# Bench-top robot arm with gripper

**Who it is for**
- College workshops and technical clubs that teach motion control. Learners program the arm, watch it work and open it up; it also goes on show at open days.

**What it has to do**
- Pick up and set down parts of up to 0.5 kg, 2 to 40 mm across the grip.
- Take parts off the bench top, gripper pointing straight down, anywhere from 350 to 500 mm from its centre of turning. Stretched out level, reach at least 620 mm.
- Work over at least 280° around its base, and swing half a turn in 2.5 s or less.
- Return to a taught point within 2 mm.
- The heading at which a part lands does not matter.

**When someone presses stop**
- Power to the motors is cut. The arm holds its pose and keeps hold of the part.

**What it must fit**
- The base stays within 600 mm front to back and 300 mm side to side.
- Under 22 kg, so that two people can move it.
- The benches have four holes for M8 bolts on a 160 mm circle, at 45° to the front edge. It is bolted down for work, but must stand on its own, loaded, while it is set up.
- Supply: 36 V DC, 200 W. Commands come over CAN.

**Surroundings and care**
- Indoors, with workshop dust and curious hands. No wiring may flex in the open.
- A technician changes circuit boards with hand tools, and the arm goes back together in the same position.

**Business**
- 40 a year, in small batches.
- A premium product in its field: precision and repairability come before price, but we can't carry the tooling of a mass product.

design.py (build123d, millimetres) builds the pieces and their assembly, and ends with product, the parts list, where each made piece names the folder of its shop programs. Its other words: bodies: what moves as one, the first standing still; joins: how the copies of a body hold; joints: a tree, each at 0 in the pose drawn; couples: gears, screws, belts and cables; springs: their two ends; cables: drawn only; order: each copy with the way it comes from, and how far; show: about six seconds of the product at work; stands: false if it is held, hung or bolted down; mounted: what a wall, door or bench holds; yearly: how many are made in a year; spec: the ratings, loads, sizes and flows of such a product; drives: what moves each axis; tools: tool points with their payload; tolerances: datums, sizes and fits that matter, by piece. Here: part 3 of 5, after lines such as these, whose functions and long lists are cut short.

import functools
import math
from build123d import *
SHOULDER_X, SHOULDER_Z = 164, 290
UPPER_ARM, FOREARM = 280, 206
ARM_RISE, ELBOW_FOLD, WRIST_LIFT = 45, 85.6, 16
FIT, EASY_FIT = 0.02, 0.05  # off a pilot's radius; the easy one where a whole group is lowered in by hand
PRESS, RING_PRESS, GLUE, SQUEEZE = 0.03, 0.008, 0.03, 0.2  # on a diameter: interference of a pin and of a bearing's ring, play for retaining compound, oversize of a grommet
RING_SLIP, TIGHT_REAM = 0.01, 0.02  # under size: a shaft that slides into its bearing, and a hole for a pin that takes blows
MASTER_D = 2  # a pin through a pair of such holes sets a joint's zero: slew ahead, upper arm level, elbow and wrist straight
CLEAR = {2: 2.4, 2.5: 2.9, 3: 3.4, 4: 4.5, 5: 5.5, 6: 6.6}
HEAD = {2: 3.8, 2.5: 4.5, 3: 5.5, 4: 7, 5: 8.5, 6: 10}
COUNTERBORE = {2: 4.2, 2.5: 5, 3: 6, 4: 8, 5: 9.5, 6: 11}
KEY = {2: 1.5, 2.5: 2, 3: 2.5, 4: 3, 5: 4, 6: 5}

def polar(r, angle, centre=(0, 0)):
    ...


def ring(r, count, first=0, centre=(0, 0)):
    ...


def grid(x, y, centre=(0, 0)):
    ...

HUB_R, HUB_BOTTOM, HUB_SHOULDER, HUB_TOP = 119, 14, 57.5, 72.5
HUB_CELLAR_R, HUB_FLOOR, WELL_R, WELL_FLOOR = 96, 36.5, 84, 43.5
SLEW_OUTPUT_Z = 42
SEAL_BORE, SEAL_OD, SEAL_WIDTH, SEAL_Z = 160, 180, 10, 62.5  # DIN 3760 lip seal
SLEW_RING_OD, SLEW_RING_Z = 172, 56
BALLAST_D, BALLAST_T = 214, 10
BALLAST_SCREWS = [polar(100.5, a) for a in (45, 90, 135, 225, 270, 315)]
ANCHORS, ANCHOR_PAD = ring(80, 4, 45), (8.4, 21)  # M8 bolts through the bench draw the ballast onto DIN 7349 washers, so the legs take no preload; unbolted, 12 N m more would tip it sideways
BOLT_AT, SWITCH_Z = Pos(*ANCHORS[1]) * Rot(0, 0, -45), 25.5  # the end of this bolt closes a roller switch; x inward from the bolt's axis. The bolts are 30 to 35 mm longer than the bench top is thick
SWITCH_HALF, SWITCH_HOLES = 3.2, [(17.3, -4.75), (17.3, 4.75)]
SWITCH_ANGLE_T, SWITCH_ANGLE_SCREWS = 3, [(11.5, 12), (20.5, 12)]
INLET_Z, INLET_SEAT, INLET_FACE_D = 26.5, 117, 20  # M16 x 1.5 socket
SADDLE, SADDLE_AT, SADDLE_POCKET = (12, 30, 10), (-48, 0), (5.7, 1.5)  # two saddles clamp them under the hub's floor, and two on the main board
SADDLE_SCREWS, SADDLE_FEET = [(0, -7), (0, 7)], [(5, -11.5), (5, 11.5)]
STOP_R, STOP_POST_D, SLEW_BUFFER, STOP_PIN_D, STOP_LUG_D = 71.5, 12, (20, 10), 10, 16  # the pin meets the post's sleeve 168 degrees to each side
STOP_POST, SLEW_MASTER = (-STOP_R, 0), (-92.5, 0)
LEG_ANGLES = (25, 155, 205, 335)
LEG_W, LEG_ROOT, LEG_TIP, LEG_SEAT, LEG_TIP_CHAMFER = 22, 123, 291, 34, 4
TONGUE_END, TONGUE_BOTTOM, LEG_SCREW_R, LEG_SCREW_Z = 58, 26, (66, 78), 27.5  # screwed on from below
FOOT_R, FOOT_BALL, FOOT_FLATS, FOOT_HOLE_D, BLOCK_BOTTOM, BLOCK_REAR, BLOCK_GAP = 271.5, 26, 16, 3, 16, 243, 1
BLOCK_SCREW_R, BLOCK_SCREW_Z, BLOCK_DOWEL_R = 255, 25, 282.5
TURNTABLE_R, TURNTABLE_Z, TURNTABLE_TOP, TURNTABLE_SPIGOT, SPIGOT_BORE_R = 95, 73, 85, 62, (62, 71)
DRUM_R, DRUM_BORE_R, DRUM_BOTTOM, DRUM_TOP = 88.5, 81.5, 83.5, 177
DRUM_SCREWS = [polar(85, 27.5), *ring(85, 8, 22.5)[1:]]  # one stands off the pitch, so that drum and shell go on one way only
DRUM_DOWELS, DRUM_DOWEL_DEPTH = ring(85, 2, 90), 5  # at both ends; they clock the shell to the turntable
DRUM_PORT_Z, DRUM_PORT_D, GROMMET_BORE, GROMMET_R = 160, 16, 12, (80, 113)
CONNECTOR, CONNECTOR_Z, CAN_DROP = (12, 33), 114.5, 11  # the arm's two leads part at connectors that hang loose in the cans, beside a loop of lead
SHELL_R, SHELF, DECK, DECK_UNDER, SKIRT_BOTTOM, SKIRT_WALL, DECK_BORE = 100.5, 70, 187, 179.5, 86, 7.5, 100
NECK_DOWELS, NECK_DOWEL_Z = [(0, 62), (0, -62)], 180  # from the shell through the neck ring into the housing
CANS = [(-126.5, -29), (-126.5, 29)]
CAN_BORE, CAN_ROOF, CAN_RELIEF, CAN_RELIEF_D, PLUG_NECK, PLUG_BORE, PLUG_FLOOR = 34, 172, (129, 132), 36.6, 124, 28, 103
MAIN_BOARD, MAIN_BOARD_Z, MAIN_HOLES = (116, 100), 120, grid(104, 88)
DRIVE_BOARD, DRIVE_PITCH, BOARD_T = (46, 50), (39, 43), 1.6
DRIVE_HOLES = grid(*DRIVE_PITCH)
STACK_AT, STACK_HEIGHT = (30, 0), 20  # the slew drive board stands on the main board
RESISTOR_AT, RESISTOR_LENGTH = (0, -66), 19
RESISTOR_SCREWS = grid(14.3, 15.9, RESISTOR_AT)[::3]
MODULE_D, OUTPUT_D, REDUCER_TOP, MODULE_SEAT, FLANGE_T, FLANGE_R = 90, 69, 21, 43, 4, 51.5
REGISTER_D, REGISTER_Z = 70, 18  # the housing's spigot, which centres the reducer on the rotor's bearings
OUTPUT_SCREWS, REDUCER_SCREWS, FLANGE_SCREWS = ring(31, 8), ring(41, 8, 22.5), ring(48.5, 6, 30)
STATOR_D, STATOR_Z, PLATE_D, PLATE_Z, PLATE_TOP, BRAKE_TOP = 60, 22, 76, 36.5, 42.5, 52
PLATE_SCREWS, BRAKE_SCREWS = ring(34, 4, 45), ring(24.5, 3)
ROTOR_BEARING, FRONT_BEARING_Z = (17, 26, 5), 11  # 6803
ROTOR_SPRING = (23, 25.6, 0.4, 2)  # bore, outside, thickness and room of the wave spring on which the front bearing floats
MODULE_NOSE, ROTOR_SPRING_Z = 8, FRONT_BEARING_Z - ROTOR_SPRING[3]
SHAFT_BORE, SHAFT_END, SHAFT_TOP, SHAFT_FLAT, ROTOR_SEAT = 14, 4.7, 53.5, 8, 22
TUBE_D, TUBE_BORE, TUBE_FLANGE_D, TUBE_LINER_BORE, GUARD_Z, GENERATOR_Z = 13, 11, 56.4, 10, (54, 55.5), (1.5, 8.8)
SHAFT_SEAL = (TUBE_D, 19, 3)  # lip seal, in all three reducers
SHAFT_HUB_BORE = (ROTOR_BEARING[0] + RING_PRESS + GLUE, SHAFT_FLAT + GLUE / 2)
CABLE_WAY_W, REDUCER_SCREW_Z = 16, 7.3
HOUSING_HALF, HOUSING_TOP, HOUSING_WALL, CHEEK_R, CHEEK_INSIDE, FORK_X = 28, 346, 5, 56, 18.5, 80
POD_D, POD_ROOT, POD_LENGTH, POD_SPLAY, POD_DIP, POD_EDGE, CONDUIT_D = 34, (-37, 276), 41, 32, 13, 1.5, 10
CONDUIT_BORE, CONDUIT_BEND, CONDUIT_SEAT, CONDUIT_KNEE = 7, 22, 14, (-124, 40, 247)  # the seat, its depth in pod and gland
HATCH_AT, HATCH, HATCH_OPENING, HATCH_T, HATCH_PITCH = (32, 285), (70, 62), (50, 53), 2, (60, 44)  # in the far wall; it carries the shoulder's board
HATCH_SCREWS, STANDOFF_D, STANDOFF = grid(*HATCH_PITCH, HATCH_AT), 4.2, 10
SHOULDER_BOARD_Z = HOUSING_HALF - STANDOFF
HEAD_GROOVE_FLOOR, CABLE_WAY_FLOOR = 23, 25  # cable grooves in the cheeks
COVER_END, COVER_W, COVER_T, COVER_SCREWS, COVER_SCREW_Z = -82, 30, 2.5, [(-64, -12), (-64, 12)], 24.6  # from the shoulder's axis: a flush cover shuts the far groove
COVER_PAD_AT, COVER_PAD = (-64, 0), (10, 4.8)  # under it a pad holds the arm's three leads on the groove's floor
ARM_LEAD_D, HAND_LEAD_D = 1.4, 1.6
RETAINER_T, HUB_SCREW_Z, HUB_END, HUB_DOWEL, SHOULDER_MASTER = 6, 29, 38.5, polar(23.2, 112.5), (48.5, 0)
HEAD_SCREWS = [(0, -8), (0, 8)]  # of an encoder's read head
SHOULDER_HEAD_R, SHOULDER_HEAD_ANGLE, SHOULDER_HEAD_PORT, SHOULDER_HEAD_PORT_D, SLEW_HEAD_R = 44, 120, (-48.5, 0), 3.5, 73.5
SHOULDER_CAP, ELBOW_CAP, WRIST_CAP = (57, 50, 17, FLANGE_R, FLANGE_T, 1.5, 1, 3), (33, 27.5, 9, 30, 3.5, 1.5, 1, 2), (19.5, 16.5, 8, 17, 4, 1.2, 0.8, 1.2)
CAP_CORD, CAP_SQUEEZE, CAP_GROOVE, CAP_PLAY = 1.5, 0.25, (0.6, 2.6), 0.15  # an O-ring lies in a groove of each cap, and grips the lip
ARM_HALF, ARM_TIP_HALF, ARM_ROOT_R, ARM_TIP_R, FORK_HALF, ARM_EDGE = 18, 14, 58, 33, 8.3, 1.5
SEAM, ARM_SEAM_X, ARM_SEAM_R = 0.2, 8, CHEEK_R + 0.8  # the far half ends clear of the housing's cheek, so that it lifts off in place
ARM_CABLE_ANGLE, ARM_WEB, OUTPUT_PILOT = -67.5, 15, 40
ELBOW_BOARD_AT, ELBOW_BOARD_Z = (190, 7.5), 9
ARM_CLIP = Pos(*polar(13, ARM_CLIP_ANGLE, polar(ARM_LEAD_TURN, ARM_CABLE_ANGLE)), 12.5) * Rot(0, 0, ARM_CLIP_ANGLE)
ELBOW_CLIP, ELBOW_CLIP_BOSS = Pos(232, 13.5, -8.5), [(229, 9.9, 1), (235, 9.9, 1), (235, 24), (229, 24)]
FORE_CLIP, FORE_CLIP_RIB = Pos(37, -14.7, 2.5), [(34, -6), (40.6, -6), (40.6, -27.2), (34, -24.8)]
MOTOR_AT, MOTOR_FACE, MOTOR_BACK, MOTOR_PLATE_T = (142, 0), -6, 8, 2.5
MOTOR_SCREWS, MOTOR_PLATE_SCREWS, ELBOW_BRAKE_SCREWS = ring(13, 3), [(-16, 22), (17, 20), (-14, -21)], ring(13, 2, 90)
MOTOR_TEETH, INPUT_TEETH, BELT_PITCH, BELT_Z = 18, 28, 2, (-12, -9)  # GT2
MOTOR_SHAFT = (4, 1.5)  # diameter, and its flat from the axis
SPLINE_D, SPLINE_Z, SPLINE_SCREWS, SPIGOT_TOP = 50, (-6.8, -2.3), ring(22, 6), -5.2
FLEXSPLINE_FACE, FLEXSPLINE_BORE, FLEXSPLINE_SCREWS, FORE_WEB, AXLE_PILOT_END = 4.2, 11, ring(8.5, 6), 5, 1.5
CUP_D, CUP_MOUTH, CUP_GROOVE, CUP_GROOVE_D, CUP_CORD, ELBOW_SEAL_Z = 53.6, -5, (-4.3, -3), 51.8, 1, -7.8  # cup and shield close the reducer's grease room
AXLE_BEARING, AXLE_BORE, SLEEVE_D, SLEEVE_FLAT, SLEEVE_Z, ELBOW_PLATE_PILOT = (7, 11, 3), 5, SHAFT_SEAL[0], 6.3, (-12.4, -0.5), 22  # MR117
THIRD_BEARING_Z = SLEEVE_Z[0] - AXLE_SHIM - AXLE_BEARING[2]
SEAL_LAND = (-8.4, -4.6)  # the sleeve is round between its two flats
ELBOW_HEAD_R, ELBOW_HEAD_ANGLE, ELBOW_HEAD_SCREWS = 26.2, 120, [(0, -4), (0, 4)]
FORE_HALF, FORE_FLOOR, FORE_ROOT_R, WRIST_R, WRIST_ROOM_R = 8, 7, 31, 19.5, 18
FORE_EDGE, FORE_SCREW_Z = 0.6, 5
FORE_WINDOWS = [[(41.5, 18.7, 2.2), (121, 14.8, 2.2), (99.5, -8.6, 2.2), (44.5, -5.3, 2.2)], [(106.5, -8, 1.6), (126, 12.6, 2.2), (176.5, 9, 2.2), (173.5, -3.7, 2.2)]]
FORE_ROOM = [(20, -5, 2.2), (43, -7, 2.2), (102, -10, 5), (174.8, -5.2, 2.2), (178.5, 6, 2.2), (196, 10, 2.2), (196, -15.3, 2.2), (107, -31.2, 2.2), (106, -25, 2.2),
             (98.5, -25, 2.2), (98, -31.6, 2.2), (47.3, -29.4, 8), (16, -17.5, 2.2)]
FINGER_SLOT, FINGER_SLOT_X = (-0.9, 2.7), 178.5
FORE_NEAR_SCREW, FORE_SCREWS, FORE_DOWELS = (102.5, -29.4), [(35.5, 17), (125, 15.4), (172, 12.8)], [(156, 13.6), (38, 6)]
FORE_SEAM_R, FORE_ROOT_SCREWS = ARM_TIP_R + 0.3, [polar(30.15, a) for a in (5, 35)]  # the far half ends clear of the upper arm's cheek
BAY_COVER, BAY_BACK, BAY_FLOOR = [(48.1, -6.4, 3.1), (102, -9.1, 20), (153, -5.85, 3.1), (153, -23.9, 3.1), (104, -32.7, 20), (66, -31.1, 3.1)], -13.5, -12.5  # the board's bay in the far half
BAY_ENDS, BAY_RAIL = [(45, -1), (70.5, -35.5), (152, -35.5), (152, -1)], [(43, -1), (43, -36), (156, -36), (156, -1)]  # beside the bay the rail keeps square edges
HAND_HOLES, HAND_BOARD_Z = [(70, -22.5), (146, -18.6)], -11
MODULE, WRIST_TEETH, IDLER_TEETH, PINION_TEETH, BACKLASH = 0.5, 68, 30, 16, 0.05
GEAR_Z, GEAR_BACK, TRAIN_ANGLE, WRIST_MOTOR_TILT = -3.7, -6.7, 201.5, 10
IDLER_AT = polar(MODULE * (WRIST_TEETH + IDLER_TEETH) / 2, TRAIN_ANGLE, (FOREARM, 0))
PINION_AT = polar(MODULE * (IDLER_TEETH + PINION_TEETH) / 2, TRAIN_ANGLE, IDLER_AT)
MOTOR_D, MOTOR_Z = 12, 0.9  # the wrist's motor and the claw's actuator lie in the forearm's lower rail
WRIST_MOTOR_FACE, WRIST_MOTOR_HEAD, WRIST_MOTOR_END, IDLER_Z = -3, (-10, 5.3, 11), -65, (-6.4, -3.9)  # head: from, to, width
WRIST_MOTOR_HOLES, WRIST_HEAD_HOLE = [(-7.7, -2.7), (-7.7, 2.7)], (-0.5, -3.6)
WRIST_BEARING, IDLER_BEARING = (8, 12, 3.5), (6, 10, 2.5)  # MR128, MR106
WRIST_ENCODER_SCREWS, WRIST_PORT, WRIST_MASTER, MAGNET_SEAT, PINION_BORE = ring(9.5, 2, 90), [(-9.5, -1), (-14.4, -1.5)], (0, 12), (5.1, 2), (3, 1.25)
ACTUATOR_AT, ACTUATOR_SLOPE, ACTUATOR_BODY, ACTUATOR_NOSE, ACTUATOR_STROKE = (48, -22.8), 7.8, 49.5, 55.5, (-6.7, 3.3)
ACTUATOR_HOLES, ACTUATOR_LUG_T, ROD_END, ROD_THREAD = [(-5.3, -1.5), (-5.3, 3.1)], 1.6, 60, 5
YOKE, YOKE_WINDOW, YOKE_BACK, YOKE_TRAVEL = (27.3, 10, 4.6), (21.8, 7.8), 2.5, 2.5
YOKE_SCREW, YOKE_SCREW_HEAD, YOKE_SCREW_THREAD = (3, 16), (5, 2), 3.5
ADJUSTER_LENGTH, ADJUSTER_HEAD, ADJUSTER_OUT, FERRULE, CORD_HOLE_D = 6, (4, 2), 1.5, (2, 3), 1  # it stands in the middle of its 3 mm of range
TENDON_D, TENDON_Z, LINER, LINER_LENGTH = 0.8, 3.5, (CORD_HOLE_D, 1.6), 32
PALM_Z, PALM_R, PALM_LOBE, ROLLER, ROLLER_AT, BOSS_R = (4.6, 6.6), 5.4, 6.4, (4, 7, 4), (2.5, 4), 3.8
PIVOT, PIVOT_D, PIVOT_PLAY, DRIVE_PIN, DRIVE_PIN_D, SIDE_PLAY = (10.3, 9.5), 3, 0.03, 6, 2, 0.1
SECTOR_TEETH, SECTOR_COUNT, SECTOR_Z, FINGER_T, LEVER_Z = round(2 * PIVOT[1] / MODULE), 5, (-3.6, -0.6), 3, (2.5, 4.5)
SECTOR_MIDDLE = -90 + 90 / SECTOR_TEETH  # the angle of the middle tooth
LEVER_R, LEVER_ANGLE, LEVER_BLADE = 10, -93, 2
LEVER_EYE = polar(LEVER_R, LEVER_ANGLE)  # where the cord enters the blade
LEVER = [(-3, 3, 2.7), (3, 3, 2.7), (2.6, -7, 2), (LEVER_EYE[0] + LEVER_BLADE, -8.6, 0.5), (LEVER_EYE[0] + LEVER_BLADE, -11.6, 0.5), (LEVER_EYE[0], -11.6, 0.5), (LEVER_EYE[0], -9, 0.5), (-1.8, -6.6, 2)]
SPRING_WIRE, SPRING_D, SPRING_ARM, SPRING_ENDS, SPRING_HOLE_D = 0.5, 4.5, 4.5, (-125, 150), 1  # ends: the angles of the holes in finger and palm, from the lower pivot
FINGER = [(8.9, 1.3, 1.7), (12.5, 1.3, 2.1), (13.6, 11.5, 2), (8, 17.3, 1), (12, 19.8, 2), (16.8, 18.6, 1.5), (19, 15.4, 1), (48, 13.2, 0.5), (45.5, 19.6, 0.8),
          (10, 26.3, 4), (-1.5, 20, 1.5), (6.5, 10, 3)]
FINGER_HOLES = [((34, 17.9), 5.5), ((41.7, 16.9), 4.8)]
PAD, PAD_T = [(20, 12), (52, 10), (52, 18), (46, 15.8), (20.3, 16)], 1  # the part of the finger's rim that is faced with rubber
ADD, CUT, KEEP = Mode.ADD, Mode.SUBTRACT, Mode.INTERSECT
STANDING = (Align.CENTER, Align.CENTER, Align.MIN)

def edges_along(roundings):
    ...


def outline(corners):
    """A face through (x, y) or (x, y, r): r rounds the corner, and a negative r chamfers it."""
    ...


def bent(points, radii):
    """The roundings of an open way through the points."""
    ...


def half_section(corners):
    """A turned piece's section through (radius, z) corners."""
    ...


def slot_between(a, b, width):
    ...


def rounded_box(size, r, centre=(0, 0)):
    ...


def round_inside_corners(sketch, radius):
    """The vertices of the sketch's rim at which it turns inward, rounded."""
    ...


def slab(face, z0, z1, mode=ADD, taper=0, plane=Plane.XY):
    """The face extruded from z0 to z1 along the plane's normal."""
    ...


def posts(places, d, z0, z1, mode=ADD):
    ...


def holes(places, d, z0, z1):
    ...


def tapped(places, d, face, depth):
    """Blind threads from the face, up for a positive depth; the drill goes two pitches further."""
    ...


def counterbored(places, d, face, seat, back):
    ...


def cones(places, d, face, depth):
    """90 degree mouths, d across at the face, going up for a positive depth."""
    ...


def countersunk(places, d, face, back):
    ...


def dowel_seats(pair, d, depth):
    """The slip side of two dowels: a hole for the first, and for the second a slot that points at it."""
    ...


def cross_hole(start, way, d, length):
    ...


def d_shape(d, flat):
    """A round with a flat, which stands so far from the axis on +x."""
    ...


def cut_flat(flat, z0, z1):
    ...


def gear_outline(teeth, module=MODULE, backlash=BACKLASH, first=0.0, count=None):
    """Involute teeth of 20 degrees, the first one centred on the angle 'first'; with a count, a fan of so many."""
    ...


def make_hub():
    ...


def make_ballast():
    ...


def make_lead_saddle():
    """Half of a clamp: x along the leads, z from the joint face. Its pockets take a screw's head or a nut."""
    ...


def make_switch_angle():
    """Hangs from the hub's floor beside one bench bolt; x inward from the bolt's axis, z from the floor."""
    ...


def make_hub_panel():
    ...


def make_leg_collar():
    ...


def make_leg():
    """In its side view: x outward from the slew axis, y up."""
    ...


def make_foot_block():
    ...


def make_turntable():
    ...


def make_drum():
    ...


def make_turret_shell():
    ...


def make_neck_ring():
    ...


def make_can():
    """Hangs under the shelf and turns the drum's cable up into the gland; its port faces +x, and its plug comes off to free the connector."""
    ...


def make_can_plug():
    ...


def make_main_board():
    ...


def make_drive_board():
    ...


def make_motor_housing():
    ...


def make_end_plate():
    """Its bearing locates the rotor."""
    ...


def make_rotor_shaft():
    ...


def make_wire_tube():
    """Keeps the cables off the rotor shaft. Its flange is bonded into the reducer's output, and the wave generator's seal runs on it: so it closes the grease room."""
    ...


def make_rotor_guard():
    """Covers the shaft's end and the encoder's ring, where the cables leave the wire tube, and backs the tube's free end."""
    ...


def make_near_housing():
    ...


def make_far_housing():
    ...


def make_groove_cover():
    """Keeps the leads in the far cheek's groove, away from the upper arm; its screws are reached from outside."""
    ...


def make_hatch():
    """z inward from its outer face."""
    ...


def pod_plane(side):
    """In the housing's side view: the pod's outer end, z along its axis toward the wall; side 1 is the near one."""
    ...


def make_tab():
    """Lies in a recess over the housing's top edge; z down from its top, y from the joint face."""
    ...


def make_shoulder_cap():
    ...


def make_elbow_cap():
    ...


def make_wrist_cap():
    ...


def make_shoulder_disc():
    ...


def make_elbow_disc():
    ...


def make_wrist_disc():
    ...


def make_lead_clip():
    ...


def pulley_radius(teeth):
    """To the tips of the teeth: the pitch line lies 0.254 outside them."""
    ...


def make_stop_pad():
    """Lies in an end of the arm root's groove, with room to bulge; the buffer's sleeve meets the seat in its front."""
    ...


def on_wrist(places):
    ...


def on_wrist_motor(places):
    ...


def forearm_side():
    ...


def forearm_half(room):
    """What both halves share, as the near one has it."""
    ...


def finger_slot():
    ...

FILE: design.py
def make_far_forearm():
    """Carries the hand's board and the wrist's motor and idler, and lifts off with them."""
    (bore, outside, width), (back, _, head) = IDLER_BEARING, WRIST_MOTOR_HEAD
    with BuildSketch() as bay:
        add(outline(FORE_ROOM))
        add(outline(BAY_ENDS), mode=KEEP)
        ends = bay.vertices().sort_by(Axis.X)
        fillet([*ends[:2], *ends[-2:]], 2.2)
    with BuildSketch() as rail:
        add(forearm_side())
        add([outline(window) for window in FORE_WINDOWS], mode=CUT)
        add(outline(BAY_RAIL), mode=KEEP)
    with BuildPart() as half:
        add(forearm_half(FORE_ROOM).mirror(Plane.XY))
        slab(rail.sketch, -FORE_FLOOR, -FORE_HALF)
        slab(outline(BAY_COVER), -FORE_HALF, BAY_BACK)
        chamfer(half.edges().group_by(Axis.Z)[0], FORE_EDGE)
        slab(bay.sketch, -FORE_FLOOR, BAY_FLOOR, CUT)
        posts(HAND_HOLES, 4.4, BAY_FLOOR, HAND_BOARD_Z)
        holes(HAND_HOLES, 2, BAY_BACK, HAND_BOARD_Z)
        slab(finger_slot(), 0, FINGER_SLOT[0], CUT)
        holes([(0, 0)], 2 * (FORE_SEAM_R + SEAM), 0, -FORE_HALF)
        counterbored(FORE_SCREWS, 2, -FORE_HALF, -FORE_SCREW_Z, 0)
        tapped([FORE_NEAR_SCREW], 2, 0, -5.6)
        dowel_seats(FORE_DOWELS, 2, -4.5)
        posts([IDLER_AT], bore + 1.2, -FORE_FLOOR - 0.5, IDLER_Z[0])
        posts([IDLER_AT], bore - GLUE, IDLER_Z[0], IDLER_Z[1])
        slab(outline(on_wrist_motor([(back, -head / 2 - 1.5), (back + 5, -head / 2 - 1.5), (back + 5, head / 2 - 0.5), (back, head / 2 - 0.5)])), -FORE_FLOOR - 0.3, WRIST_MOTOR_FACE)
        fillet(half.edges().filter_by(Axis.Z).filter_by(lambda e: abs(e.center().Z - (WRIST_MOTOR_FACE - FORE_FLOOR) / 2) < 0.01).sort_by(Axis.Y)[:2], 1.6)
        countersunk(on_wrist_motor(WRIST_MOTOR_HOLES), 2, -FORE_HALF, WRIST_MOTOR_FACE)
        holes(on_wrist([WRIST_MASTER]), MASTER_D, -FORE_FLOOR, -FORE_HALF - WRIST_CAP[4])
    return half.part


# ================================================================ wrist and claw
PIVOTS, ROLLERS = ([(x, y), (x, -y)] for x, y in (PIVOT, ROLLER_AT))
ROLLER_Z = PALM_Z[0] - SIDE_PLAY - ROLLER[2]
FINGER_SPRING_HOLE, PALM_SPRING_HOLE = polar(SPRING_ARM, -SPRING_ENDS[0], PIVOT), polar(SPRING_ARM, SPRING_ENDS[1], PIVOTS[1])


def trunnion(face, way):
    """Section corners of a stub that slides into the wrist's bearing, from its end to the face that it stands on."""
    r, end, shoulder = (WRIST_BEARING[0] - RING_SLIP) / 2, FORE_FLOOR + WRIST_BEARING[2], FORE_FLOOR - SIDE_PLAY / 2
    return [(r, way * end, -0.3), (r, way * shoulder), (r + 0.6, way * shoulder), (r + 0.6, face)]


def make_palm():
    """Holds the pivots' near ends, the cord's rollers, and in its stub the encoder's magnet, which is magnetised across. It is open behind, where the cord swings."""
    (low, high), end = PALM_Z, FORE_FLOOR + WRIST_BEARING[2]
    with BuildSketch() as plan:
        Circle(PALM_R)
        add([slot_between(roller, pivot, PALM_LOBE) for roller, pivot in zip(ROLLERS, PIVOTS)])
    with BuildPart() as palm:
        slab(round_inside_corners(plan.sketch, 1.6), low, high)
        revolve(half_section([(0, end), *trunnion(high, 1), (0, high)]), Axis.Z)
        posts(ROLLERS, ROLLER[0] - 2 * FIT, ROLLER_Z - SIDE_PLAY, low)
        holes([(0, 0)], MAGNET_SEAT[0], end, end - MAGNET_SEAT[1])
        holes(PIVOTS, PIVOT_D - TIGHT_REAM, low, high)
        holes([PALM_SPRING_HOLE], SPRING_HOLE_D, low, high)
    return palm.part


def make_wrist_gear():
    """The palm's far side, with the wrist's teeth on its rim; it is pressed onto the pivots until its boss meets the rollers' posts."""
    end, boss = FORE_FLOOR + WRIST_BEARING[2], ROLLER_Z - SIDE_PLAY
    with BuildPart() as gear:
        slab(gear_outline(WRIST_TEETH, first=TRAIN_ANGLE - WRIST_LIFT), GEAR_BACK, GEAR_Z)
        revolve(half_section([(0, -end), *trunnion(GEAR_BACK, -1), (0, GEAR_BACK)]), Axis.Z)
        posts([(0, 0)], 2 * BOSS_R, GEAR_Z, boss)
        holes(PIVOTS, PIVOT_D - TIGHT_REAM, GEAR_BACK, GEAR_Z)
        holes([WRIST_MASTER], MASTER_D, GEAR_BACK, GEAR_Z)
    return gear.part


def spur(teeth, bore):
    with BuildPart() as gear:
        slab(gear_outline(teeth), *IDLER_Z)
        slab(bore, *IDLER_Z, CUT)
    return gear.part


def make_wrist_idler():
    return spur(IDLER_TEETH, Circle((IDLER_BEARING[1] + GLUE) / 2))

def make_wrist_pinion():
    return spur(PINION_TEETH, d_shape(*PINION_BORE))


def pinned_holes(z0, z1, pivot=(0, 0)):
    """Sector, finger and lever turn on the pivot, and one pin joins them."""
    holes([pivot], PIVOT_D + PIVOT_PLAY, z0, z1)
    holes([(pivot[0], pivot[1] - DRIVE_PIN)], DRIVE_PIN_D, z0, z1)


def sector_hub():
    return outline([(-3, 3, 2.7), (3, 3, 2.7), (2.4, -7), (-2.4, -7)])


def make_sector():
    """Its teeth stand a quarter of a pitch off the pin, so that two of one piece mesh with each other."""
    with BuildPart() as sector:
        slab(gear_outline(SECTOR_TEETH, first=SECTOR_MIDDLE - SECTOR_COUNT // 2 * 360 / SECTOR_TEETH, count=SECTOR_COUNT), *SECTOR_Z)
        slab(sector_hub(), *SECTOR_Z)
        pinned_holes(*SECTOR_Z)
    return sector.part


def make_claw_lever():
    """The cord passes through its blade, by a flared mouth, to the ferrule behind."""
    with BuildPart() as lever:
        slab(outline(LEVER), *LEVER_Z)
        pinned_holes(*LEVER_Z)
        with Locations(Plane((*LEVER_EYE, TENDON_Z), z_dir=(1, 0, 0))):
            holes([(0, 0)], CORD_HOLE_D, 0, LEVER_BLADE)
            cones([(0, 0)], CORD_HOLE_D + 0.6, 0, 0.3)
    return lever.part


def make_cord_yoke():
    """x from its back, which slides on the shoulder screw; screw and spring go in by the window."""
    length, width, thickness = YOKE
    with BuildPart() as yoke:
        slab(rounded_box((length, width), 1, (length / 2, 0)), -thickness / 2, thickness / 2)
        slab(rounded_box(YOKE_WINDOW, 1.05, (YOKE_BACK + YOKE_WINDOW[0] / 2, 0)), -thickness / 2, thickness / 2, CUT)
        cross_hole((0, 0, 0), (1, 0, 0), YOKE_SCREW[0] + 0.1, YOKE_BACK)
        cross_hole((length, 0, 0), (-1, 0, 0), 2.5, length - YOKE_BACK - YOKE_WINDOW[0])
    return yoke.part


def make_finger():
    half = FINGER_T / 2
    with BuildPart() as finger:
        slab(outline(FINGER), -half, half)
        pinned_holes(-half, half, PIVOT)
        for place, d in [(FINGER_SPRING_HOLE, SPRING_HOLE_D), *FINGER_HOLES]:
            holes([place], d, -half, half)
    return finger.part


def make_finger_pad():
    """Faces the jaw and goes round its tip."""
    with BuildSketch() as plan:
        add(Face(outline(FINGER).outer_wire().offset_2d(PAD_T)))
        add(outline(FINGER), mode=CUT)
        add(outline(PAD), mode=KEEP)
    with BuildPart() as pad:
        slab(plan.sketch, -FINGER_T / 2, FINGER_T / 2)
    return pad.part


def socket(d, top):
    with BuildSketch(Plane.XY.offset(top)) as key:
        RegularPolygon(KEY[d] / 2, 6, major_radius=False)
    return key.sketch


@functools.cache
def cap_screw(d, length):
    """ISO 4762."""
    with BuildPart() as screw:
        revolve(half_section([(0, -length), (d / 2, -length, -0.1 * d), (d / 2, 0), (HEAD[d] / 2, 0), (HEAD[d] / 2, d, -0.08 * d), (0, d)]), Axis.Z)
        extrude(socket(d, d), -0.55 * d, mode=CUT)
    return screw.part


@functools.cache
def sunk_screw(d, length):
    """ISO 10642."""
    with BuildPart() as screw:
        revolve(half_section([(0, -length), (d / 2, -length, -0.1 * d), (d / 2, -0.62 * d), (1.12 * d, 0), (0, 0)]), Axis.Z)
        extrude(socket(d, 0), -0.4 * d, mode=CUT)
    return screw.part


@functools.cache
def make_brake_screw():
    """ISO 7380 M2.5 x 16."""
    with BuildPart() as screw:
        revolve(half_section([(0, -16), (1.25, -16, -0.25), (1.25, 0), (2.35, 0), (2.35, 0.25), (1.9, 1, 2), (0.95, 1.4), (0, 1.4)]), Axis.Z)
        extrude(socket(2, 1.4), -1, mode=CUT)
    return screw.part


def turned(corners, bores=(), d=0, z0=0, z1=0):
    with BuildPart() as piece:
        revolve(half_section(corners), Axis.Z)
        if bores:
            holes(bores, d, z0, z1)
    return piece.part


def d_bored(piece, d, flat):
    with BuildPart() as hub:
        add(piece)
        slab(d_shape(d, flat), -100, 100, CUT)
    return hub.part


def motor_shaft(size, ends, rotor, flats):
    """With its rotor (radius, from, to) and a flat between each pair of heights."""
    (d, flat), (r, low, high) = size, rotor
    with BuildPart() as shaft:
        posts([(0, 0)], d - GLUE, *ends)
        posts([(0, 0)], 2 * r, low, high)
        for heights in flats:
            cut_flat(flat - GLUE / 2, *heights)
    return shaft.part


@functools.cache
def sleeve(bore, outside, z0, z1):
    return turned([(bore / 2, z0), (outside / 2, z0), (outside / 2, z1), (bore / 2, z1)])


@functools.cache
def dowel(d, length):
    """ISO 2338."""
    return turned([(0, 0), (d / 2, 0, -0.1 * d), (d / 2, length, -0.1 * d), (0, length)])


@functools.cache
def bearing_ring(size, outer):
    bore, outside, width = size
    r, rib = (bore + 0.36 * (outside - bore)) / 2 + 0.05 * outer, (outside - bore) / 7
    rim = outside / 2 if outer else bore / 2
    return turned([(rim, 0, -0.15), (r, 0), (r, width / 2 - rib), (r + rib, width / 2), (r, width / 2 + rib), (r, width), (rim, width, -0.15)])


@functools.cache
def o_ring(bore, cord):
    with BuildPart() as seal:
        Torus((bore + cord) / 2, cord / 2)
    return seal.part


@functools.cache
def wave_spring(bore, outside, thickness, room):
    """Three waves and a gap; its crests stand 0.2 into the ring that they press."""
    swing = (room + 0.2 - thickness) / 2
    with BuildPart() as spring:
        for angle in range(40, 390, 10):
            with BuildSketch(Plane.XZ.rotated((0, 0, angle))), Locations(((bore + outside) / 4, thickness / 2 + swing * (1 + math.cos(math.radians(3 * angle))))):
                Rectangle((outside - bore) / 2, thickness)
        loft()
    return spring.part


@functools.cache
def tapping_screw(length):
    return turned([(0, -length), (0.6, -length), (1.45, 2 - length), (1.45, 0), (2.8, 0), (2.8, 2.2, 1), (0, 2.2)])


def make_saddle_nut():
    """ISO 4032 M3."""
    with BuildPart() as nut:
        with BuildSketch():
            RegularPolygon(2.75, 6, major_radius=False)
            Circle(1.5, mode=CUT)
        extrude(amount=2.4)
    return nut.part


def make_ball_foot():
    r = FOOT_BALL / 2
    with BuildPart() as foot:
        with Locations((0, 0, r - 0.5)):
            Sphere(r)
        Box(FOOT_BALL + 2, FOOT_FLATS, BLOCK_BOTTOM, align=STANDING, mode=KEEP)
        cross_hole((0, -r, r - 0.5), (0, 1, 0), FOOT_HOLE_D, FOOT_BALL)
        posts([(0, 0)], 8, BLOCK_BOTTOM, BLOCK_BOTTOM + 15)
    return foot.part


def buffer_sleeve(pin, d, length):
    return sleeve(pin - SQUEEZE, d, 0, length)


def make_lip_seal():
    r, outside = SEAL_BORE / 2, SEAL_OD / 2
    return turned([(outside, 0), (outside, SEAL_WIDTH), (r + 2, SEAL_WIDTH), (r + 1, 4), (r - 0.2, 2), (r + 1.5, 0.8), (r + 3.5, SEAL_WIDTH - 2), (outside - 2, SEAL_WIDTH - 2), (outside - 2, 0)])


@functools.cache
def shaft_seal():
    (r, outside), width = [d / 2 for d in SHAFT_SEAL[:2]], SHAFT_SEAL[2]
    return turned([(outside, 0), (outside, width), (outside - 0.8, width), (outside - 0.8, 0.8), (r + 1.2, 0.8), (r + 0.5, width - 0.4), (r - 0.1, width - 0.8), (r + 0.6, 0)])


def make_connector():
    """A plug in its socket."""
    r, length, middle = CONNECTOR[0] / 2, CONNECTOR[1], CONNECTOR[1] / 2
    return turned([(0, 0), (r, 0, -1.5), (r, middle - 0.5), (r - 0.5, middle), (r, middle + 0.5), (r, length, -1.5), (0, length)])


def make_inlet_socket():
    """M16 x 1.5 panel socket."""
    return turned([(5, -14), (8, -14, -0.8), (8, 0), (9.5, 0), (9.5, 3), (8, 3), (8, 11), (6.5, 11), (6.5, 3), (0, 3), (0, -8), (5, -8)])


def make_bolt_switch():
    """x from the bolt's axis, y up; the bolt's end pushes the roller back."""
    with BuildPart() as switch:
        slab(outline([(10, -10), (20, -10), (20, 10), (10, 10)]), -SWITCH_HALF, SWITCH_HALF)
        slab(slot_between((10.5, -8.5), (4, 0), 0.8), -1.6, 1.6)
        posts([(4, 0)], 4.8, -1.6, 1.6)
        holes(SWITCH_HOLES, CLEAR[2], -SWITCH_HALF, SWITCH_HALF)
    return switch.part


def make_gland():
    """M16 x 1.5, with its dome tightened on the conduit."""
    r = CONDUIT_D / 2
    return turned([(r, -14), (8, -14, -0.8), (8, 0), (13.5, 0), (13, 12, 7), (r - 0.3, 12), (r - 0.3, 7), (r, 6)])


def conduit_way(side):
    """From the gland up and into the pod; side 1 is the near one."""
    (x, y), pod_axis = CANS[side < 0], lambda z: Plane.XZ.from_local_coords(pod_plane(side).from_local_coords((0, 0, z)))
    return [Vector(x, y, DECK + 12 - CONDUIT_SEAT), Vector(x, y, DECK + 20), Vector(CONDUIT_KNEE[0], -side * CONDUIT_KNEE[1], CONDUIT_KNEE[2]), pod_axis(-12), pod_axis(CONDUIT_SEAT)]


def conduit(side):
    points = conduit_way(side)
    with BuildPart() as hose:
        with BuildSketch(Plane(points[0])):
            Circle(CONDUIT_D / 2)
            Circle(CONDUIT_BORE / 2, mode=CUT)
        sweep(path=Wire(edges_along(bent(points, [CONDUIT_BEND] * len(points)))))
    return hose.part


def spacer(d, length, af, with_stud):
    with BuildPart() as post:
        with BuildSketch():
            RegularPolygon(af / 2, 6, major_radius=False)
        extrude(amount=length)
        holes([(0, 0)], d, length - 7, length)
        posts([(0, 0)], d, 0, -6 if with_stud else 7, ADD if with_stud else CUT)
    return post.part


def make_braking_resistor():
    with BuildPart() as resistor:
        Box(RESISTOR_LENGTH, 21, 2, align=STANDING)
        Box(RESISTOR_LENGTH, 11, 11, align=STANDING)
        holes([(x - RESISTOR_AT[0], y - RESISTOR_AT[1]) for x, y in RESISTOR_SCREWS], CLEAR[2], 0, 2)
    return resistor.part


def make_circular_spline():
    """The size 20 reducer's output: circular spline and inner ring of the crossed roller."""
    r = OUTPUT_D / 2
    return turned([(28.25, 0), (r, 0, -0.3), (r, 6), (r + 3, 9), (r, 12), (r, 16), (27, 16), (27, 7.5), (25.85, 7.5), (25.85, 1.25), (28.25, 1.25)], OUTPUT_SCREWS, 3, 0, 8)


def make_flexspline():
    """The size 20 reducer's hat, on the outer ring of the crossed roller."""
    r = OUTPUT_D / 2 + 0.05
    with BuildPart() as hat:
        revolve(half_section([(r, 2), (MODULE_D / 2 - FIT, 2, -0.3), (MODULE_D / 2 - FIT, REDUCER_TOP), (REGISTER_D / 2, REDUCER_TOP), (REGISTER_D / 2, 17.6), (25.3, 17.6), (25.3, 1.5), (25.8, 1.5), (25.8, 17),
                              (r, 17), (r, 12), (r + 3, 9), (r, 6)]), Axis.Z)
        counterbored(REDUCER_SCREWS, 3, 2, REDUCER_SCREW_Z, REDUCER_TOP)
    return hat.part


def make_wave_generator():
    (low, high), seal_r = GENERATOR_Z, SHAFT_SEAL[1] / 2
    return d_bored(turned([(0, low + SHAFT_SEAL[2]), (seal_r, low + SHAFT_SEAL[2]), (seal_r, low), (25.25, low), (25.25, 7.5), (18, 7.5), (18, 5), (11, 5), (11, high), (0, high)]), *SHAFT_HUB_BORE)


def make_stator():
    with BuildPart() as stator:
        posts([(0, 0)], STATOR_D, STATOR_Z, PLATE_Z - 0.5)
        holes([(0, 0)], 36, STATOR_Z, PLATE_Z)
        with Locations((0, 0, STATOR_Z)), PolarLocations(21, 12, 15):
            Box(10, 1.5, 14, align=STANDING, mode=CUT)
    return stator.part


def brake_body(inner, outer, z0, z1, disc_r, screws, d):
    return turned([(inner, z0), (outer, z0), (outer, z1), (inner, z1), (inner, z0 + 3.05), (disc_r + 0.5, z0 + 3.05), (disc_r + 0.5, z0 + 1.45), (inner, z0 + 1.45)], screws, CLEAR[d], z0, z1)


def brake_disc(bore, hub, z0, z1, disc_r):
    return d_bored(turned([(0, z0 + 0.3), (hub, z0 + 0.3), (hub, z0 + 1.5), (disc_r, z0 + 1.5), (disc_r, z0 + 3), (hub, z0 + 3), (hub, z1 - 1), (0, z1 - 1)]), *bore)


def make_elbow_brake():
    with BuildPart() as brake:
        add(brake_body(4.05, 16, MOTOR_BACK, MOTOR_BACK + 7.5, 9.5, ELBOW_BRAKE_SCREWS, 2))
        holes(ELBOW_BRAKE_SCREWS, COUNTERBORE[2], MOTOR_BACK + 4, MOTOR_BACK + 7.5)
    return brake.part


def make_read_head():
    with BuildPart() as head:
        Box(11, 22, 5, align=STANDING)
        chamfer(head.edges().filter_by(Axis.Z), 3)
        holes(HEAD_SCREWS, CLEAR[2], 0, 5)
    return head.part


def make_elbow_read_head():
    with BuildPart() as head:
        Box(5.6, 14, 2.5, align=STANDING)
        countersunk(ELBOW_HEAD_SCREWS, 2, 2.5, 0)
    return head.part


def make_wrist_encoder():
    with BuildPart() as encoder:
        Box(14, 25, 1.6, align=STANDING)
        countersunk(WRIST_ENCODER_SCREWS, 2, 1.6, 0)
    return encoder.part


def make_elbow_motor():
    with BuildPart() as motor:
        revolve(half_section([(2.05, MOTOR_FACE - 1.5), (7.3, MOTOR_FACE - 1.5), (7.3, MOTOR_FACE), (21, MOTOR_FACE, -0.5), (21, MOTOR_BACK, -0.5), (2.05, MOTOR_BACK),
                              (2.05, 5.05), (11.3, 5.05), (11.3, -3.05), (2.05, -3.05)]), Axis.Z)
        holes(MOTOR_SCREWS, 2, MOTOR_FACE, MOTOR_FACE + 5)
        holes(ELBOW_BRAKE_SCREWS, 2, MOTOR_BACK - 5, MOTOR_BACK)
    return motor.part


def make_elbow_motor_rotor():
    return motor_shaft(MOTOR_SHAFT, (-13, 15), (11, -3, 5), [(-13, BELT_Z[1] + 0.75), (MOTOR_BACK + 0.3, 15)])


def pulley(teeth, bore, flanges):
    r, low, high = pulley_radius(teeth), BELT_Z[0] - 0.25, BELT_Z[1] + 0.25
    with BuildPart() as wheel:
        posts([(0, 0)], 2 * r, low, high)
        holes(ring(r - 0.2, teeth), 1.1, low, high)
        if flanges:
            posts([(0, 0)], 2 * r + 3, low - 0.5, low)
            posts([(0, 0)], 2 * r + 3, high, high + 0.5)
        slab(bore, low - 1, high + 1, CUT)
    return wheel.part


def make_belt():
    small, large, span = pulley_radius(MOTOR_TEETH), pulley_radius(INPUT_TEETH), UPPER_ARM - MOTOR_AT[0]
    side = 90 + math.degrees(math.asin((large - small) / span))

    def loop(more):
        a, b = ([polar(r + more, angle, centre) for angle in angles] for r, centre, angles in ((small, MOTOR_AT, (side, 180, -side)), (large, (UPPER_ARM, 0), (-side, 0, side))))
        return Face(Wire([Edge.make_three_point_arc(*a), Edge.make_line(a[2], b[0]), Edge.make_three_point_arc(*b), Edge.make_line(b[2], a[0])]))

    with BuildPart() as belt:
        slab(loop(0.65), *BELT_Z)
        slab(loop(0), *BELT_Z, CUT)
    return belt.part


def make_elbow_flexspline():
    face, r, mouth = FLEXSPLINE_FACE, FLEXSPLINE_BORE / 2, SPLINE_Z[0] + 0.2
    return turned([(r, face), (11.5, face), (11.5, face - 0.3), (17.8, face - 0.3), (17.8, mouth), (17.4, mouth), (17.4, face - 0.7), (11.5, face - 0.7), (11.5, face - 3), (r, face - 3)],
                  FLEXSPLINE_SCREWS, 3, face - 3, face)


def make_elbow_spline():
    r, (low, high) = (SPLINE_D - RING_SLIP) / 2, SPLINE_Z
    return turned([(17.85, low), (r, low), (r, high, -0.3), (17.85, high)], SPLINE_SCREWS, 3, low, high)


def make_elbow_generator():
    (low, high), hub = SPLINE_Z, (SEAL_LAND[1] + 0.2, SLEEVE_Z[1] - 0.3)
    return d_bored(turned([(0, hub[0]), (11, hub[0]), (11, low + 0.2), (17.35, low + 0.2), (17.35, high), (9, high), (9, hub[1]), (0, hub[1])]), SLEEVE_D, SLEEVE_FLAT)


def lying(d, x0, x1, mode=ADD):
    """A round along x, at the height of the forearm's motors."""
    with Locations(Plane((x0, 0, MOTOR_Z), z_dir=(1, 0, 0))):
        Cylinder(d / 2, x1 - x0, align=STANDING, mode=mode)


def make_wrist_motor():
    """z along its output shaft: the bevel head, and behind it planetary stages, motor and encoder."""
    face, (back, front, width) = WRIST_MOTOR_FACE, WRIST_MOTOR_HEAD
    with BuildPart() as motor:
        slab(outline([(back, -width / 2), (front, -width / 2, 1.5), (front, width / 2, 1.5), (back, width / 2)]), face, FORE_FLOOR)
        lying(MOTOR_D, WRIST_MOTOR_END, back - 0.2)
        lying(7, back - 0.2, back)
        holes([(0, 0)], 3.1, face, face + 8)
        holes([(0, 0)], 8.6, face + 1.95, face + 4.05)
        holes(WRIST_MOTOR_HOLES, 2, face, face + 4)
        holes([WRIST_HEAD_HOLE], 2, FORE_FLOOR - 3.5, FORE_FLOOR)
        cones([WRIST_HEAD_HOLE], 2.8, FORE_FLOOR, -0.4)
    return motor.part


def make_wrist_motor_shaft():
    face = WRIST_MOTOR_FACE
    return motor_shaft(PINION_BORE, (IDLER_Z[0], face + 7.5), (4, face + 2, face + 4), [IDLER_Z])


def make_actuator():
    """x from its back, where a lug takes the pull; its lead leaves by the block on its side."""
    with BuildPart() as case:
        lying(MOTOR_D, 0, ACTUATOR_BODY)
        lying(8, ACTUATOR_BODY, ACTUATOR_NOSE)
        slab(outline([(-7.4, -3.5, 2), (1, -3.5), (1, 5.1), (-7.4, 5.1, 2)]), -ACTUATOR_LUG_T, 0)
        holes(ACTUATOR_HOLES, CLEAR[2], -ACTUATOR_LUG_T, 0)
        slab(rounded_box((5, 4), 0.5, (17.5, -6)), 1.5, 5.5)
        lying(6.1, 40 + ACTUATOR_STROKE[0], 44 + ACTUATOR_STROKE[1], CUT)
        lying(4.1, 44, ACTUATOR_NOSE, CUT)
    return case.part


def make_actuator_rod():
    with BuildPart() as rod:
        lying(6, 40, 44)
        lying(4, 44, ROD_END)
        lying(2, ROD_END - ROD_THREAD, ROD_END, CUT)
    return rod.part


def make_yoke_screw():
    (d, length), (head, height) = YOKE_SCREW, YOKE_SCREW_HEAD
    with BuildPart() as screw:
        revolve(half_section([(0, -YOKE_SCREW_THREAD), (1, -YOKE_SCREW_THREAD, -0.2), (1, 0), (d / 2, 0), (d / 2, length), (head / 2, length), (head / 2, length + height, -0.2), (0, length + height)]), Axis.Z)
        with Locations((0, 0, length + height / 2)):
            Box(0.6, head, height, align=STANDING, mode=CUT)
    return screw.part


def make_cord_adjuster():
    across, height = ADJUSTER_HEAD
    with BuildPart() as screw:
        with BuildSketch():
            RegularPolygon(across / 2, 6, major_radius=False)
        extrude(amount=height)
        posts([(0, 0)], 2.5, -ADJUSTER_LENGTH, 0)
        holes([(0, 0)], CORD_HOLE_D, -ADJUSTER_LENGTH, height)
    return screw.part


def spring_way():
    """The claw's spring round the lower pivot, from its end in the finger up to its end in the palm: three corners of each leg, and the coil."""
    r, lead = SPRING_D / 2, math.degrees(math.acos(SPRING_D / 2 / SPRING_ARM))
    low, high = SECTOR_Z[1] + FINGER_T + SPRING_WIRE / 2 + 0.05, PALM_Z[0] - SPRING_WIRE / 2 - 0.05
    first, last = SPRING_ENDS[0] - lead, SPRING_ENDS[1] + lead
    turns = 2 + (first - last) % 360 / 360
    legs = [[Vector(*polar(r, root), z), Vector(*polar(SPRING_ARM, end), z), Vector(*polar(SPRING_ARM, end), z + 2 * way)] for root, end, z, way in ((first, SPRING_ENDS[0], low, -1), (last, SPRING_ENDS[1], high, 1))]
    return legs, Rot(0, 0, first) * Edge.make_helix((high - low) / turns, high - low, r, (0, 0, low), lefthand=True)


def make_claw_spring():
    (foot, head), coil = spring_way()
    path = Wire([*edges_along(bent(foot[::-1], [0.4] * 3)), coil, *edges_along(bent(head, [0.4] * 3))])
    with BuildPart() as spring:
        with BuildSketch(Plane(foot[-1])):
            Circle(SPRING_WIRE / 2)
        sweep(path=path)
    return spring.part


# ================================================================ where the links stand
FLIP, OVER, ALONG = Rot(180, 0, 0), Rot(0, 180, 0), Rot(0, 90, 0)
WORLD, SIDE = Location(), Plane.XZ.location
CHEEK = SIDE * Pos(SHOULDER_X, SHOULDER_Z)
ARM = CHEEK * Rot(0, 0, ARM_RISE)
ELBOW, MOTOR = ARM * Pos(UPPER_ARM, 0), ARM * Pos(*MOTOR_AT)
FORE = ELBOW * Rot(0, 0, -ELBOW_FOLD)
WRIST, IDLER = FORE * Pos(FOREARM, 0), FORE * Pos(*IDLER_AT)
WRIST_MOTOR, PINION = (FORE * Pos(*PINION_AT) * Rot(0, 0, angle) for angle in (WRIST_MOTOR_TILT, TRAIN_ANGLE - 180))
CLAW = WRIST * Rot(0, 0, WRIST_LIFT)
ACTUATOR = FORE * Pos(*ACTUATOR_AT) * Rot(0, 0, ACTUATOR_SLOPE)
ROD = ACTUATOR * Pos(ROD_END, 0, MOTOR_Z) * ALONG
ADJUSTER = ROD * Pos(0, 0, YOKE[0] + ADJUSTER_OUT)
FERRULES = [ADJUSTER * Pos(0, 0, -ADJUSTER_LENGTH) * FLIP, CLAW * Pos(*PIVOT) * Pos(*LEVER_EYE, TENDON_Z) * ALONG * Pos(0, 0, LEVER_BLADE)]
FINGERS = [CLAW * Pos(0, 0, SECTOR_Z[1] + FINGER_T / 2) * turn for turn in (WORLD, FLIP)]
SPRING = CLAW * Pos(*PIVOTS[1])
MODULES = [Pos(0, 0, SLEW_OUTPUT_Z), CHEEK * Pos(0, 0, ARM_WEB) * FLIP]
LEGS = [Rot(0, 0, angle) for angle in LEG_ANGLES]
PORTS = [Plane((0, 0, DRUM_PORT_Z), z_dir=place).location for place in CANS]
CAN_PLACES = [Pos(x, y) * Rot(0, 0, math.degrees(math.atan2(-y, -x))) for x, y in CANS]
CONNECTOR_X = (CONNECTOR[0] - PLUG_BORE) / 2 + EASY_FIT
BOLT_SWITCH = BOLT_AT * Pos(0, 0, SWITCH_Z) * SIDE
MAIN = Pos(0, 0, MAIN_BOARD_Z)
SADDLES, SADDLE_SEAT = [Pos(*SADDLE_AT, INLET_Z), MAIN * Pos(0, 0, BOARD_T + SADDLE[0] / 2) * ALONG], SADDLE[2] - SADDLE_POCKET[1]
CLIPS = [ARM * ARM_CLIP * OVER, ARM * ELBOW_CLIP, FORE * FORE_CLIP * OVER]
COVER = CHEEK * Pos(0, 0, -CHEEK_INSIDE - COVER_T)
DRIVES = [MAIN * Pos(*STACK_AT, BOARD_T + STACK_HEIGHT), SIDE * Pos(*HATCH_AT, -SHOULDER_BOARD_Z), ARM * Pos(*ELBOW_BOARD_AT, ELBOW_BOARD_Z) * FLIP]
HAND = FORE * Pos(0, 0, HAND_BOARD_Z)
HEADS = [Rot(0, 0, 180) * Pos(SLEW_HEAD_R, 0, TURNTABLE_SPIGOT) * FLIP, CHEEK * Rot(0, 0, SHOULDER_HEAD_ANGLE) * Pos(SHOULDER_HEAD_R, 0, HOUSING_HALF + RETAINER_T)]
ELBOW_HEAD = ELBOW * Rot(0, 0, ELBOW_HEAD_ANGLE) * Pos(ELBOW_HEAD_R, 0, ARM_TIP_HALF + ELBOW_CAP[4])
WRIST_ENCODER = WRIST * Pos(0, 0, FORE_HALF + WRIST_CAP[4])


def spots(frames, places, z, flipped=False):
    """Places for screws that are driven down the frames' z, or up it when flipped."""
    return [frame * Pos(x, y, z) * (FLIP if flipped else WORLD) for frame in (frames if isinstance(frames, list) else [frames]) for x, y in places]


def both_sides(frame, z):
    return [frame * Pos(0, 0, z), frame * FLIP * Pos(0, 0, z)]


def cap_places(frame, z, link_angle):
    """Both caps of a joint, with their notches underneath."""
    return both_sides(frame * Rot(0, 0, -90 - link_angle), z)


def cap_rings(frame, z, size):
    """The O-rings of both caps of a joint."""
    return [place * o_ring(2 * size[3], CAP_CORD) for place in both_sides(frame, z + CAP_GROOVE[0] + CAP_CORD / 2)]


def disc_places(frame, z, size, mark, link_angle):
    """Both discs of a joint, with their marks side by side."""
    return [frame * Rot(0, 0, mark[2] - link_angle) * place for place in both_sides(WORLD, z + size[2] - size[6])]


if __name__ == "__main__":
    leg, collar, block, foot, panel = make_leg(), make_leg_collar(), make_foot_block(), make_ball_foot(), make_hub_panel()
    can, plug, gland, tab, drive_board, head, finger, sector = make_can(), make_can_plug(), make_gland(), make_tab(), make_drive_board(), make_read_head(), make_finger(), make_sector()
    pad, motor_housing, end_plate, shaft, tube, stator = make_finger_pad(), make_motor_housing(), make_end_plate(), make_rotor_shaft(), make_wire_tube(), make_stator()
    spline, flexspline, generator = make_circular_spline(), make_flexspline(), make_wave_generator()
    brake, brake_rotor = brake_body(11.05, 28, PLATE_TOP, BRAKE_TOP, 20.5, BRAKE_SCREWS, 2.5), brake_disc(SHAFT_HUB_BORE, 11, PLATE_TOP, BRAKE_TOP, 20.5)
    encoder = turned([(13.8, BRAKE_TOP), (28, BRAKE_TOP), (28, GUARD_Z[0]), (13.8, GUARD_Z[0])], BRAKE_SCREWS, CLEAR[2.5], BRAKE_TOP, GUARD_Z[0])
    guard, connector, saddle, clip, stop_pad = make_rotor_guard(), make_connector(), make_lead_saddle(), make_lead_clip(), make_stop_pad()
    long_spacer, short_spacer = spacer(3, MAIN_BOARD_Z - TURNTABLE_TOP, 5.5, True), spacer(2.5, STACK_HEIGHT, 4.5, False)
    caps, discs = [make_shoulder_cap(), make_elbow_cap(), make_wrist_cap()], [make_shoulder_disc(), make_elbow_disc(), make_wrist_disc()]
    rotor_bearings = [module * Pos(0, 0, z) for module in MODULES for z in (FRONT_BEARING_Z, PLATE_Z)]
    axle_bearings = [ELBOW * Pos(0, 0, z) for z in (SLEEVE_Z[1] - AXLE_BEARING[2], SLEEVE_Z[0], THIRD_BEARING_Z)]
    assembly = Compound(children=[
        WORLD * make_hub(),  # Hub-1
        Pos(0, 0, HUB_BOTTOM - BALLAST_T) * make_ballast(),  # Ballast-1
        *[p * sunk_screw(5, 20) for p in spots(WORLD, BALLAST_SCREWS, HUB_BOTTOM - BALLAST_T, True)],  # Ballast screw

        *[p * sleeve(*ANCHOR_PAD, 0, HUB_BOTTOM - BALLAST_T) for p in spots(WORLD, ANCHORS, 0)],  # Anchor pad
        *[Rot(0, 0, a) * panel for a in (90, 270)],  # Hub panel
        *[p * collar for p in LEGS],  # Leg collar
        *[p * SIDE * leg for p in LEGS],  # Leg
        *[p * cap_screw(6, 16) for p in spots(LEGS, [(r, 0) for r in LEG_SCREW_R], LEG_SCREW_Z, True)],  # Leg screw
        *[p * block for p in LEGS],  # Foot block
        *[p * cap_screw(5, 16) for p in spots(LEGS, [(BLOCK_SCREW_R, 0)], BLOCK_SCREW_Z, True)],  # Block screw
        *[p * dowel(4, 10) for p in spots(LEGS, [(BLOCK_DOWEL_R, 0)], LEG_SEAT - 6.5)],  # Block dowel
        *[p * foot for p in spots(LEGS, [(FOOT_R, 0)], 0)],  # Ball foot
        Pos(*STOP_POST, WELL_FLOOR + SLEW_BUFFER[1] + 0.5 - 20) * dowel(STOP_POST_D, 20),  # Stop post-1
        Pos(*STOP_POST, WELL_FLOOR) * buffer_sleeve(STOP_POST_D, *SLEW_BUFFER),  # Slew buffer-1
        Pos(0, 0, SLEW_RING_Z) * sleeve(SEAL_BORE, SLEW_RING_OD, 0, 6),  # Slew encoder ring-1
        Pos(0, 0, SEAL_Z) * make_lip_seal(),  # Lip seal-1
        Pos(-INLET_SEAT, 0, INLET_Z) * Rot(0, -90, 0) * make_inlet_socket(),  # Inlet socket-1
        BOLT_AT * Pos(0, 0, HUB_FLOOR) * make_switch_angle(),  # Switch angle-1
        *[p * cap_screw(3, 8) for p in spots(BOLT_AT, SWITCH_ANGLE_SCREWS, HUB_FLOOR - SWITCH_ANGLE_T, True)],  # Switch angle screw
        BOLT_SWITCH * make_bolt_switch(),  # Bolt switch-1
        *[p * cap_screw(2, 10) for p in spots(BOLT_SWITCH, SWITCH_HOLES, SWITCH_HALF)],  # Bolt switch screw
        *[p * turn * saddle for p in SADDLES for turn in (WORLD, OVER)],  # Lead saddle
        *[p * cap_screw(3, 25) for p in spots(SADDLES[0], SADDLE_SCREWS, -SADDLE_SEAT, True)],  # Hub saddle screw
        *[p * cap_screw(3, 20) for p in spots(SADDLES[1], SADDLE_SCREWS, -SADDLE_SEAT, True)],  # Board saddle screw
        *[p * make_saddle_nut() for p in spots(SADDLES[1], SADDLE_SCREWS, SADDLE_SEAT)],  # Saddle nut
        *[p * tapping_screw(9.5) for p in spots(MAIN, SADDLE_FEET, 0, True)],  # Saddle foot screw

        *[p * motor_housing for p in MODULES],  # Motor housing
        *[p * stator for p in MODULES],  # Stator
        *[p * sleeve(ROTOR_SEAT, 35, STATOR_Z + 1, PLATE_Z - 1.5) for p in MODULES],  # Rotor
        *[p * shaft for p in MODULES],  # Rotor shaft
        *[p * bearing_ring(ROTOR_BEARING, False) for p in rotor_bearings],  # Rotor bearing inner ring
        *[p * bearing_ring(ROTOR_BEARING, True) for p in rotor_bearings],  # Rotor bearing outer ring
        *[p * Pos(0, 0, ROTOR_SPRING_Z) * wave_spring(*ROTOR_SPRING) for p in MODULES],  # Rotor wave spring
        *[p * end_plate for p in MODULES],  # End plate
        *[p * cap_screw(3, 12) for p in spots(MODULES, PLATE_SCREWS, PLATE_TOP)],  # End plate screw
        *[p * brake for p in MODULES],  # Brake
        *[p * brake_rotor for p in MODULES],  # Brake disc
        *[p * encoder for p in MODULES],  # Motor encoder
        *[p * sleeve(SHAFT_HUB_BORE[0], 27, BRAKE_TOP + 0.2, SHAFT_TOP) for p in MODULES],  # Motor encoder ring
        *[p * guard for p in MODULES],  # Rotor guard
        *[p * make_brake_screw() for p in spots(MODULES, BRAKE_SCREWS, GUARD_Z[1])],  # Brake screw
        *[p * spline for p in MODULES],  # Circular spline
        *[p * flexspline for p in MODULES],  # Flexspline
        *[p * generator for p in MODULES],  # Wave generator
        *[p * cap_screw(3, 20) for p in spots(MODULES, REDUCER_SCREWS, REDUCER_SCREW_Z, True)],  # Reducer screw
        *[p * shaft_seal() for p in [*spots(MODULES, [(0, 0)], GENERATOR_Z[0]), ELBOW * Pos(0, 0, ELBOW_SEAL_Z)]],  # Shaft seal
        *[p * tube for p in MODULES],  # Wire tube
        *[p * sleeve(TUBE_LINER_BORE, TUBE_BORE - GLUE, 0, GUARD_Z[1]) for p in MODULES],  # Tube liner
        *[p * cap_screw(3, 12) for p in spots(MODULES, FLANGE_SCREWS, MODULE_SEAT + FLANGE_T)],  # Flange screw
        *[p * head for p in HEADS],  # Encoder read head
        *[p * cap_screw(2, 8) for p in spots(HEADS, HEAD_SCREWS, 5)],  # Read head screw

        *[p * cap_screw(3, 12) for p in spots(WORLD, OUTPUT_SCREWS, HUB_FLOOR, True)],  # Slew output screw
        WORLD * make_turntable(),  # Turntable-1
        Pos(STOP_R, 0, TURNTABLE_TOP - 40) * dowel(STOP_PIN_D, 40),  # Stop pin-1
        WORLD * make_drum(),  # Drum-1
        *[p * dowel(3, 10) for z in (DRUM_BOTTOM, DRUM_TOP) for p in spots(WORLD, DRUM_DOWELS, z - DRUM_DOWEL_DEPTH)],  # Drum dowel
        *[p * cap_screw(4, 16) for p in spots(WORLD, DRUM_SCREWS, TURNTABLE_Z + 4.5, True)],  # Drum screw
        Pos(*RESISTOR_AT, TURNTABLE_TOP) * make_braking_resistor(),  # Braking resistor-1
        *[p * cap_screw(2, 6) for p in spots(WORLD, RESISTOR_SCREWS, TURNTABLE_TOP + 2)],  # Resistor screw
        *[p * long_spacer for p in spots(WORLD, MAIN_HOLES, TURNTABLE_TOP)],  # Main spacer
        MAIN * make_main_board(),  # Main board-1
        *[p * cap_screw(3, 6) for p in spots(MAIN, MAIN_HOLES, BOARD_T)],  # Main board screw
        *[p * short_spacer for p in spots(MAIN, grid(*DRIVE_PITCH, STACK_AT), BOARD_T)],  # Stack spacer
        *[p * cap_screw(2.5, 6) for p in spots(MAIN, grid(*DRIVE_PITCH, STACK_AT), 0, True)],  # Stack screw
        *[p * drive_board for p in DRIVES],  # Drive board
        *[p * cap_screw(2.5, 6) for p in spots(DRIVES[:2], DRIVE_HOLES, BOARD_T)],  # Drive board screw
        *[p * cap_screw(2.5, 4) for p in spots(DRIVES[2], DRIVE_HOLES, BOARD_T)],  # Elbow board screw
        WORLD * make_turret_shell(),  # Turret shell-1
        *[p * sunk_screw(4, 20) for p in spots(WORLD, DRUM_SCREWS, DECK)],  # Shell screw
        *[p * can for p in CAN_PLACES],  # Junction can
        *[p * plug for p in spots(WORLD, CANS, 0)],  # Can plug
        *[p * sleeve(GROMMET_BORE, DRUM_PORT_D + SQUEEZE, *GROMMET_R) for p in PORTS],  # Port grommet
        *[p * Pos(CONNECTOR_X, 0, CONNECTOR_Z) * connector for p in CAN_PLACES],  # Arm connector
        *[p * gland for p in spots(WORLD, CANS, DECK)],  # Gland
        WORLD * make_neck_ring(),  # Neck ring-1
        *[p * dowel(5, 26) for p in spots(WORLD, NECK_DOWELS, NECK_DOWEL_Z)],  # Neck dowel

        SIDE * make_near_housing(),  # Near housing-1
        SIDE * make_far_housing(),  # Far housing-1
        COVER * make_groove_cover(),  # Groove cover-1
        COVER * Pos(*COVER_PAD_AT) * FLIP * Box(*COVER_PAD, CABLE_WAY_FLOOR - CHEEK_INSIDE - COVER_T - ARM_LEAD_D, align=STANDING),  # Cover pad-1
        *[p * cap_screw(2.5, 6) for p in spots(CHEEK, COVER_SCREWS, -COVER_SCREW_Z, True)],  # Cover screw
        SIDE * Pos(*HATCH_AT, -HOUSING_HALF) * make_hatch(),  # Hatch-1
        *[p * sleeve(2.5, STANDOFF_D, 0, STANDOFF) for p in spots(SIDE, grid(*DRIVE_PITCH, HATCH_AT), -HOUSING_HALF)],  # Hatch standoff
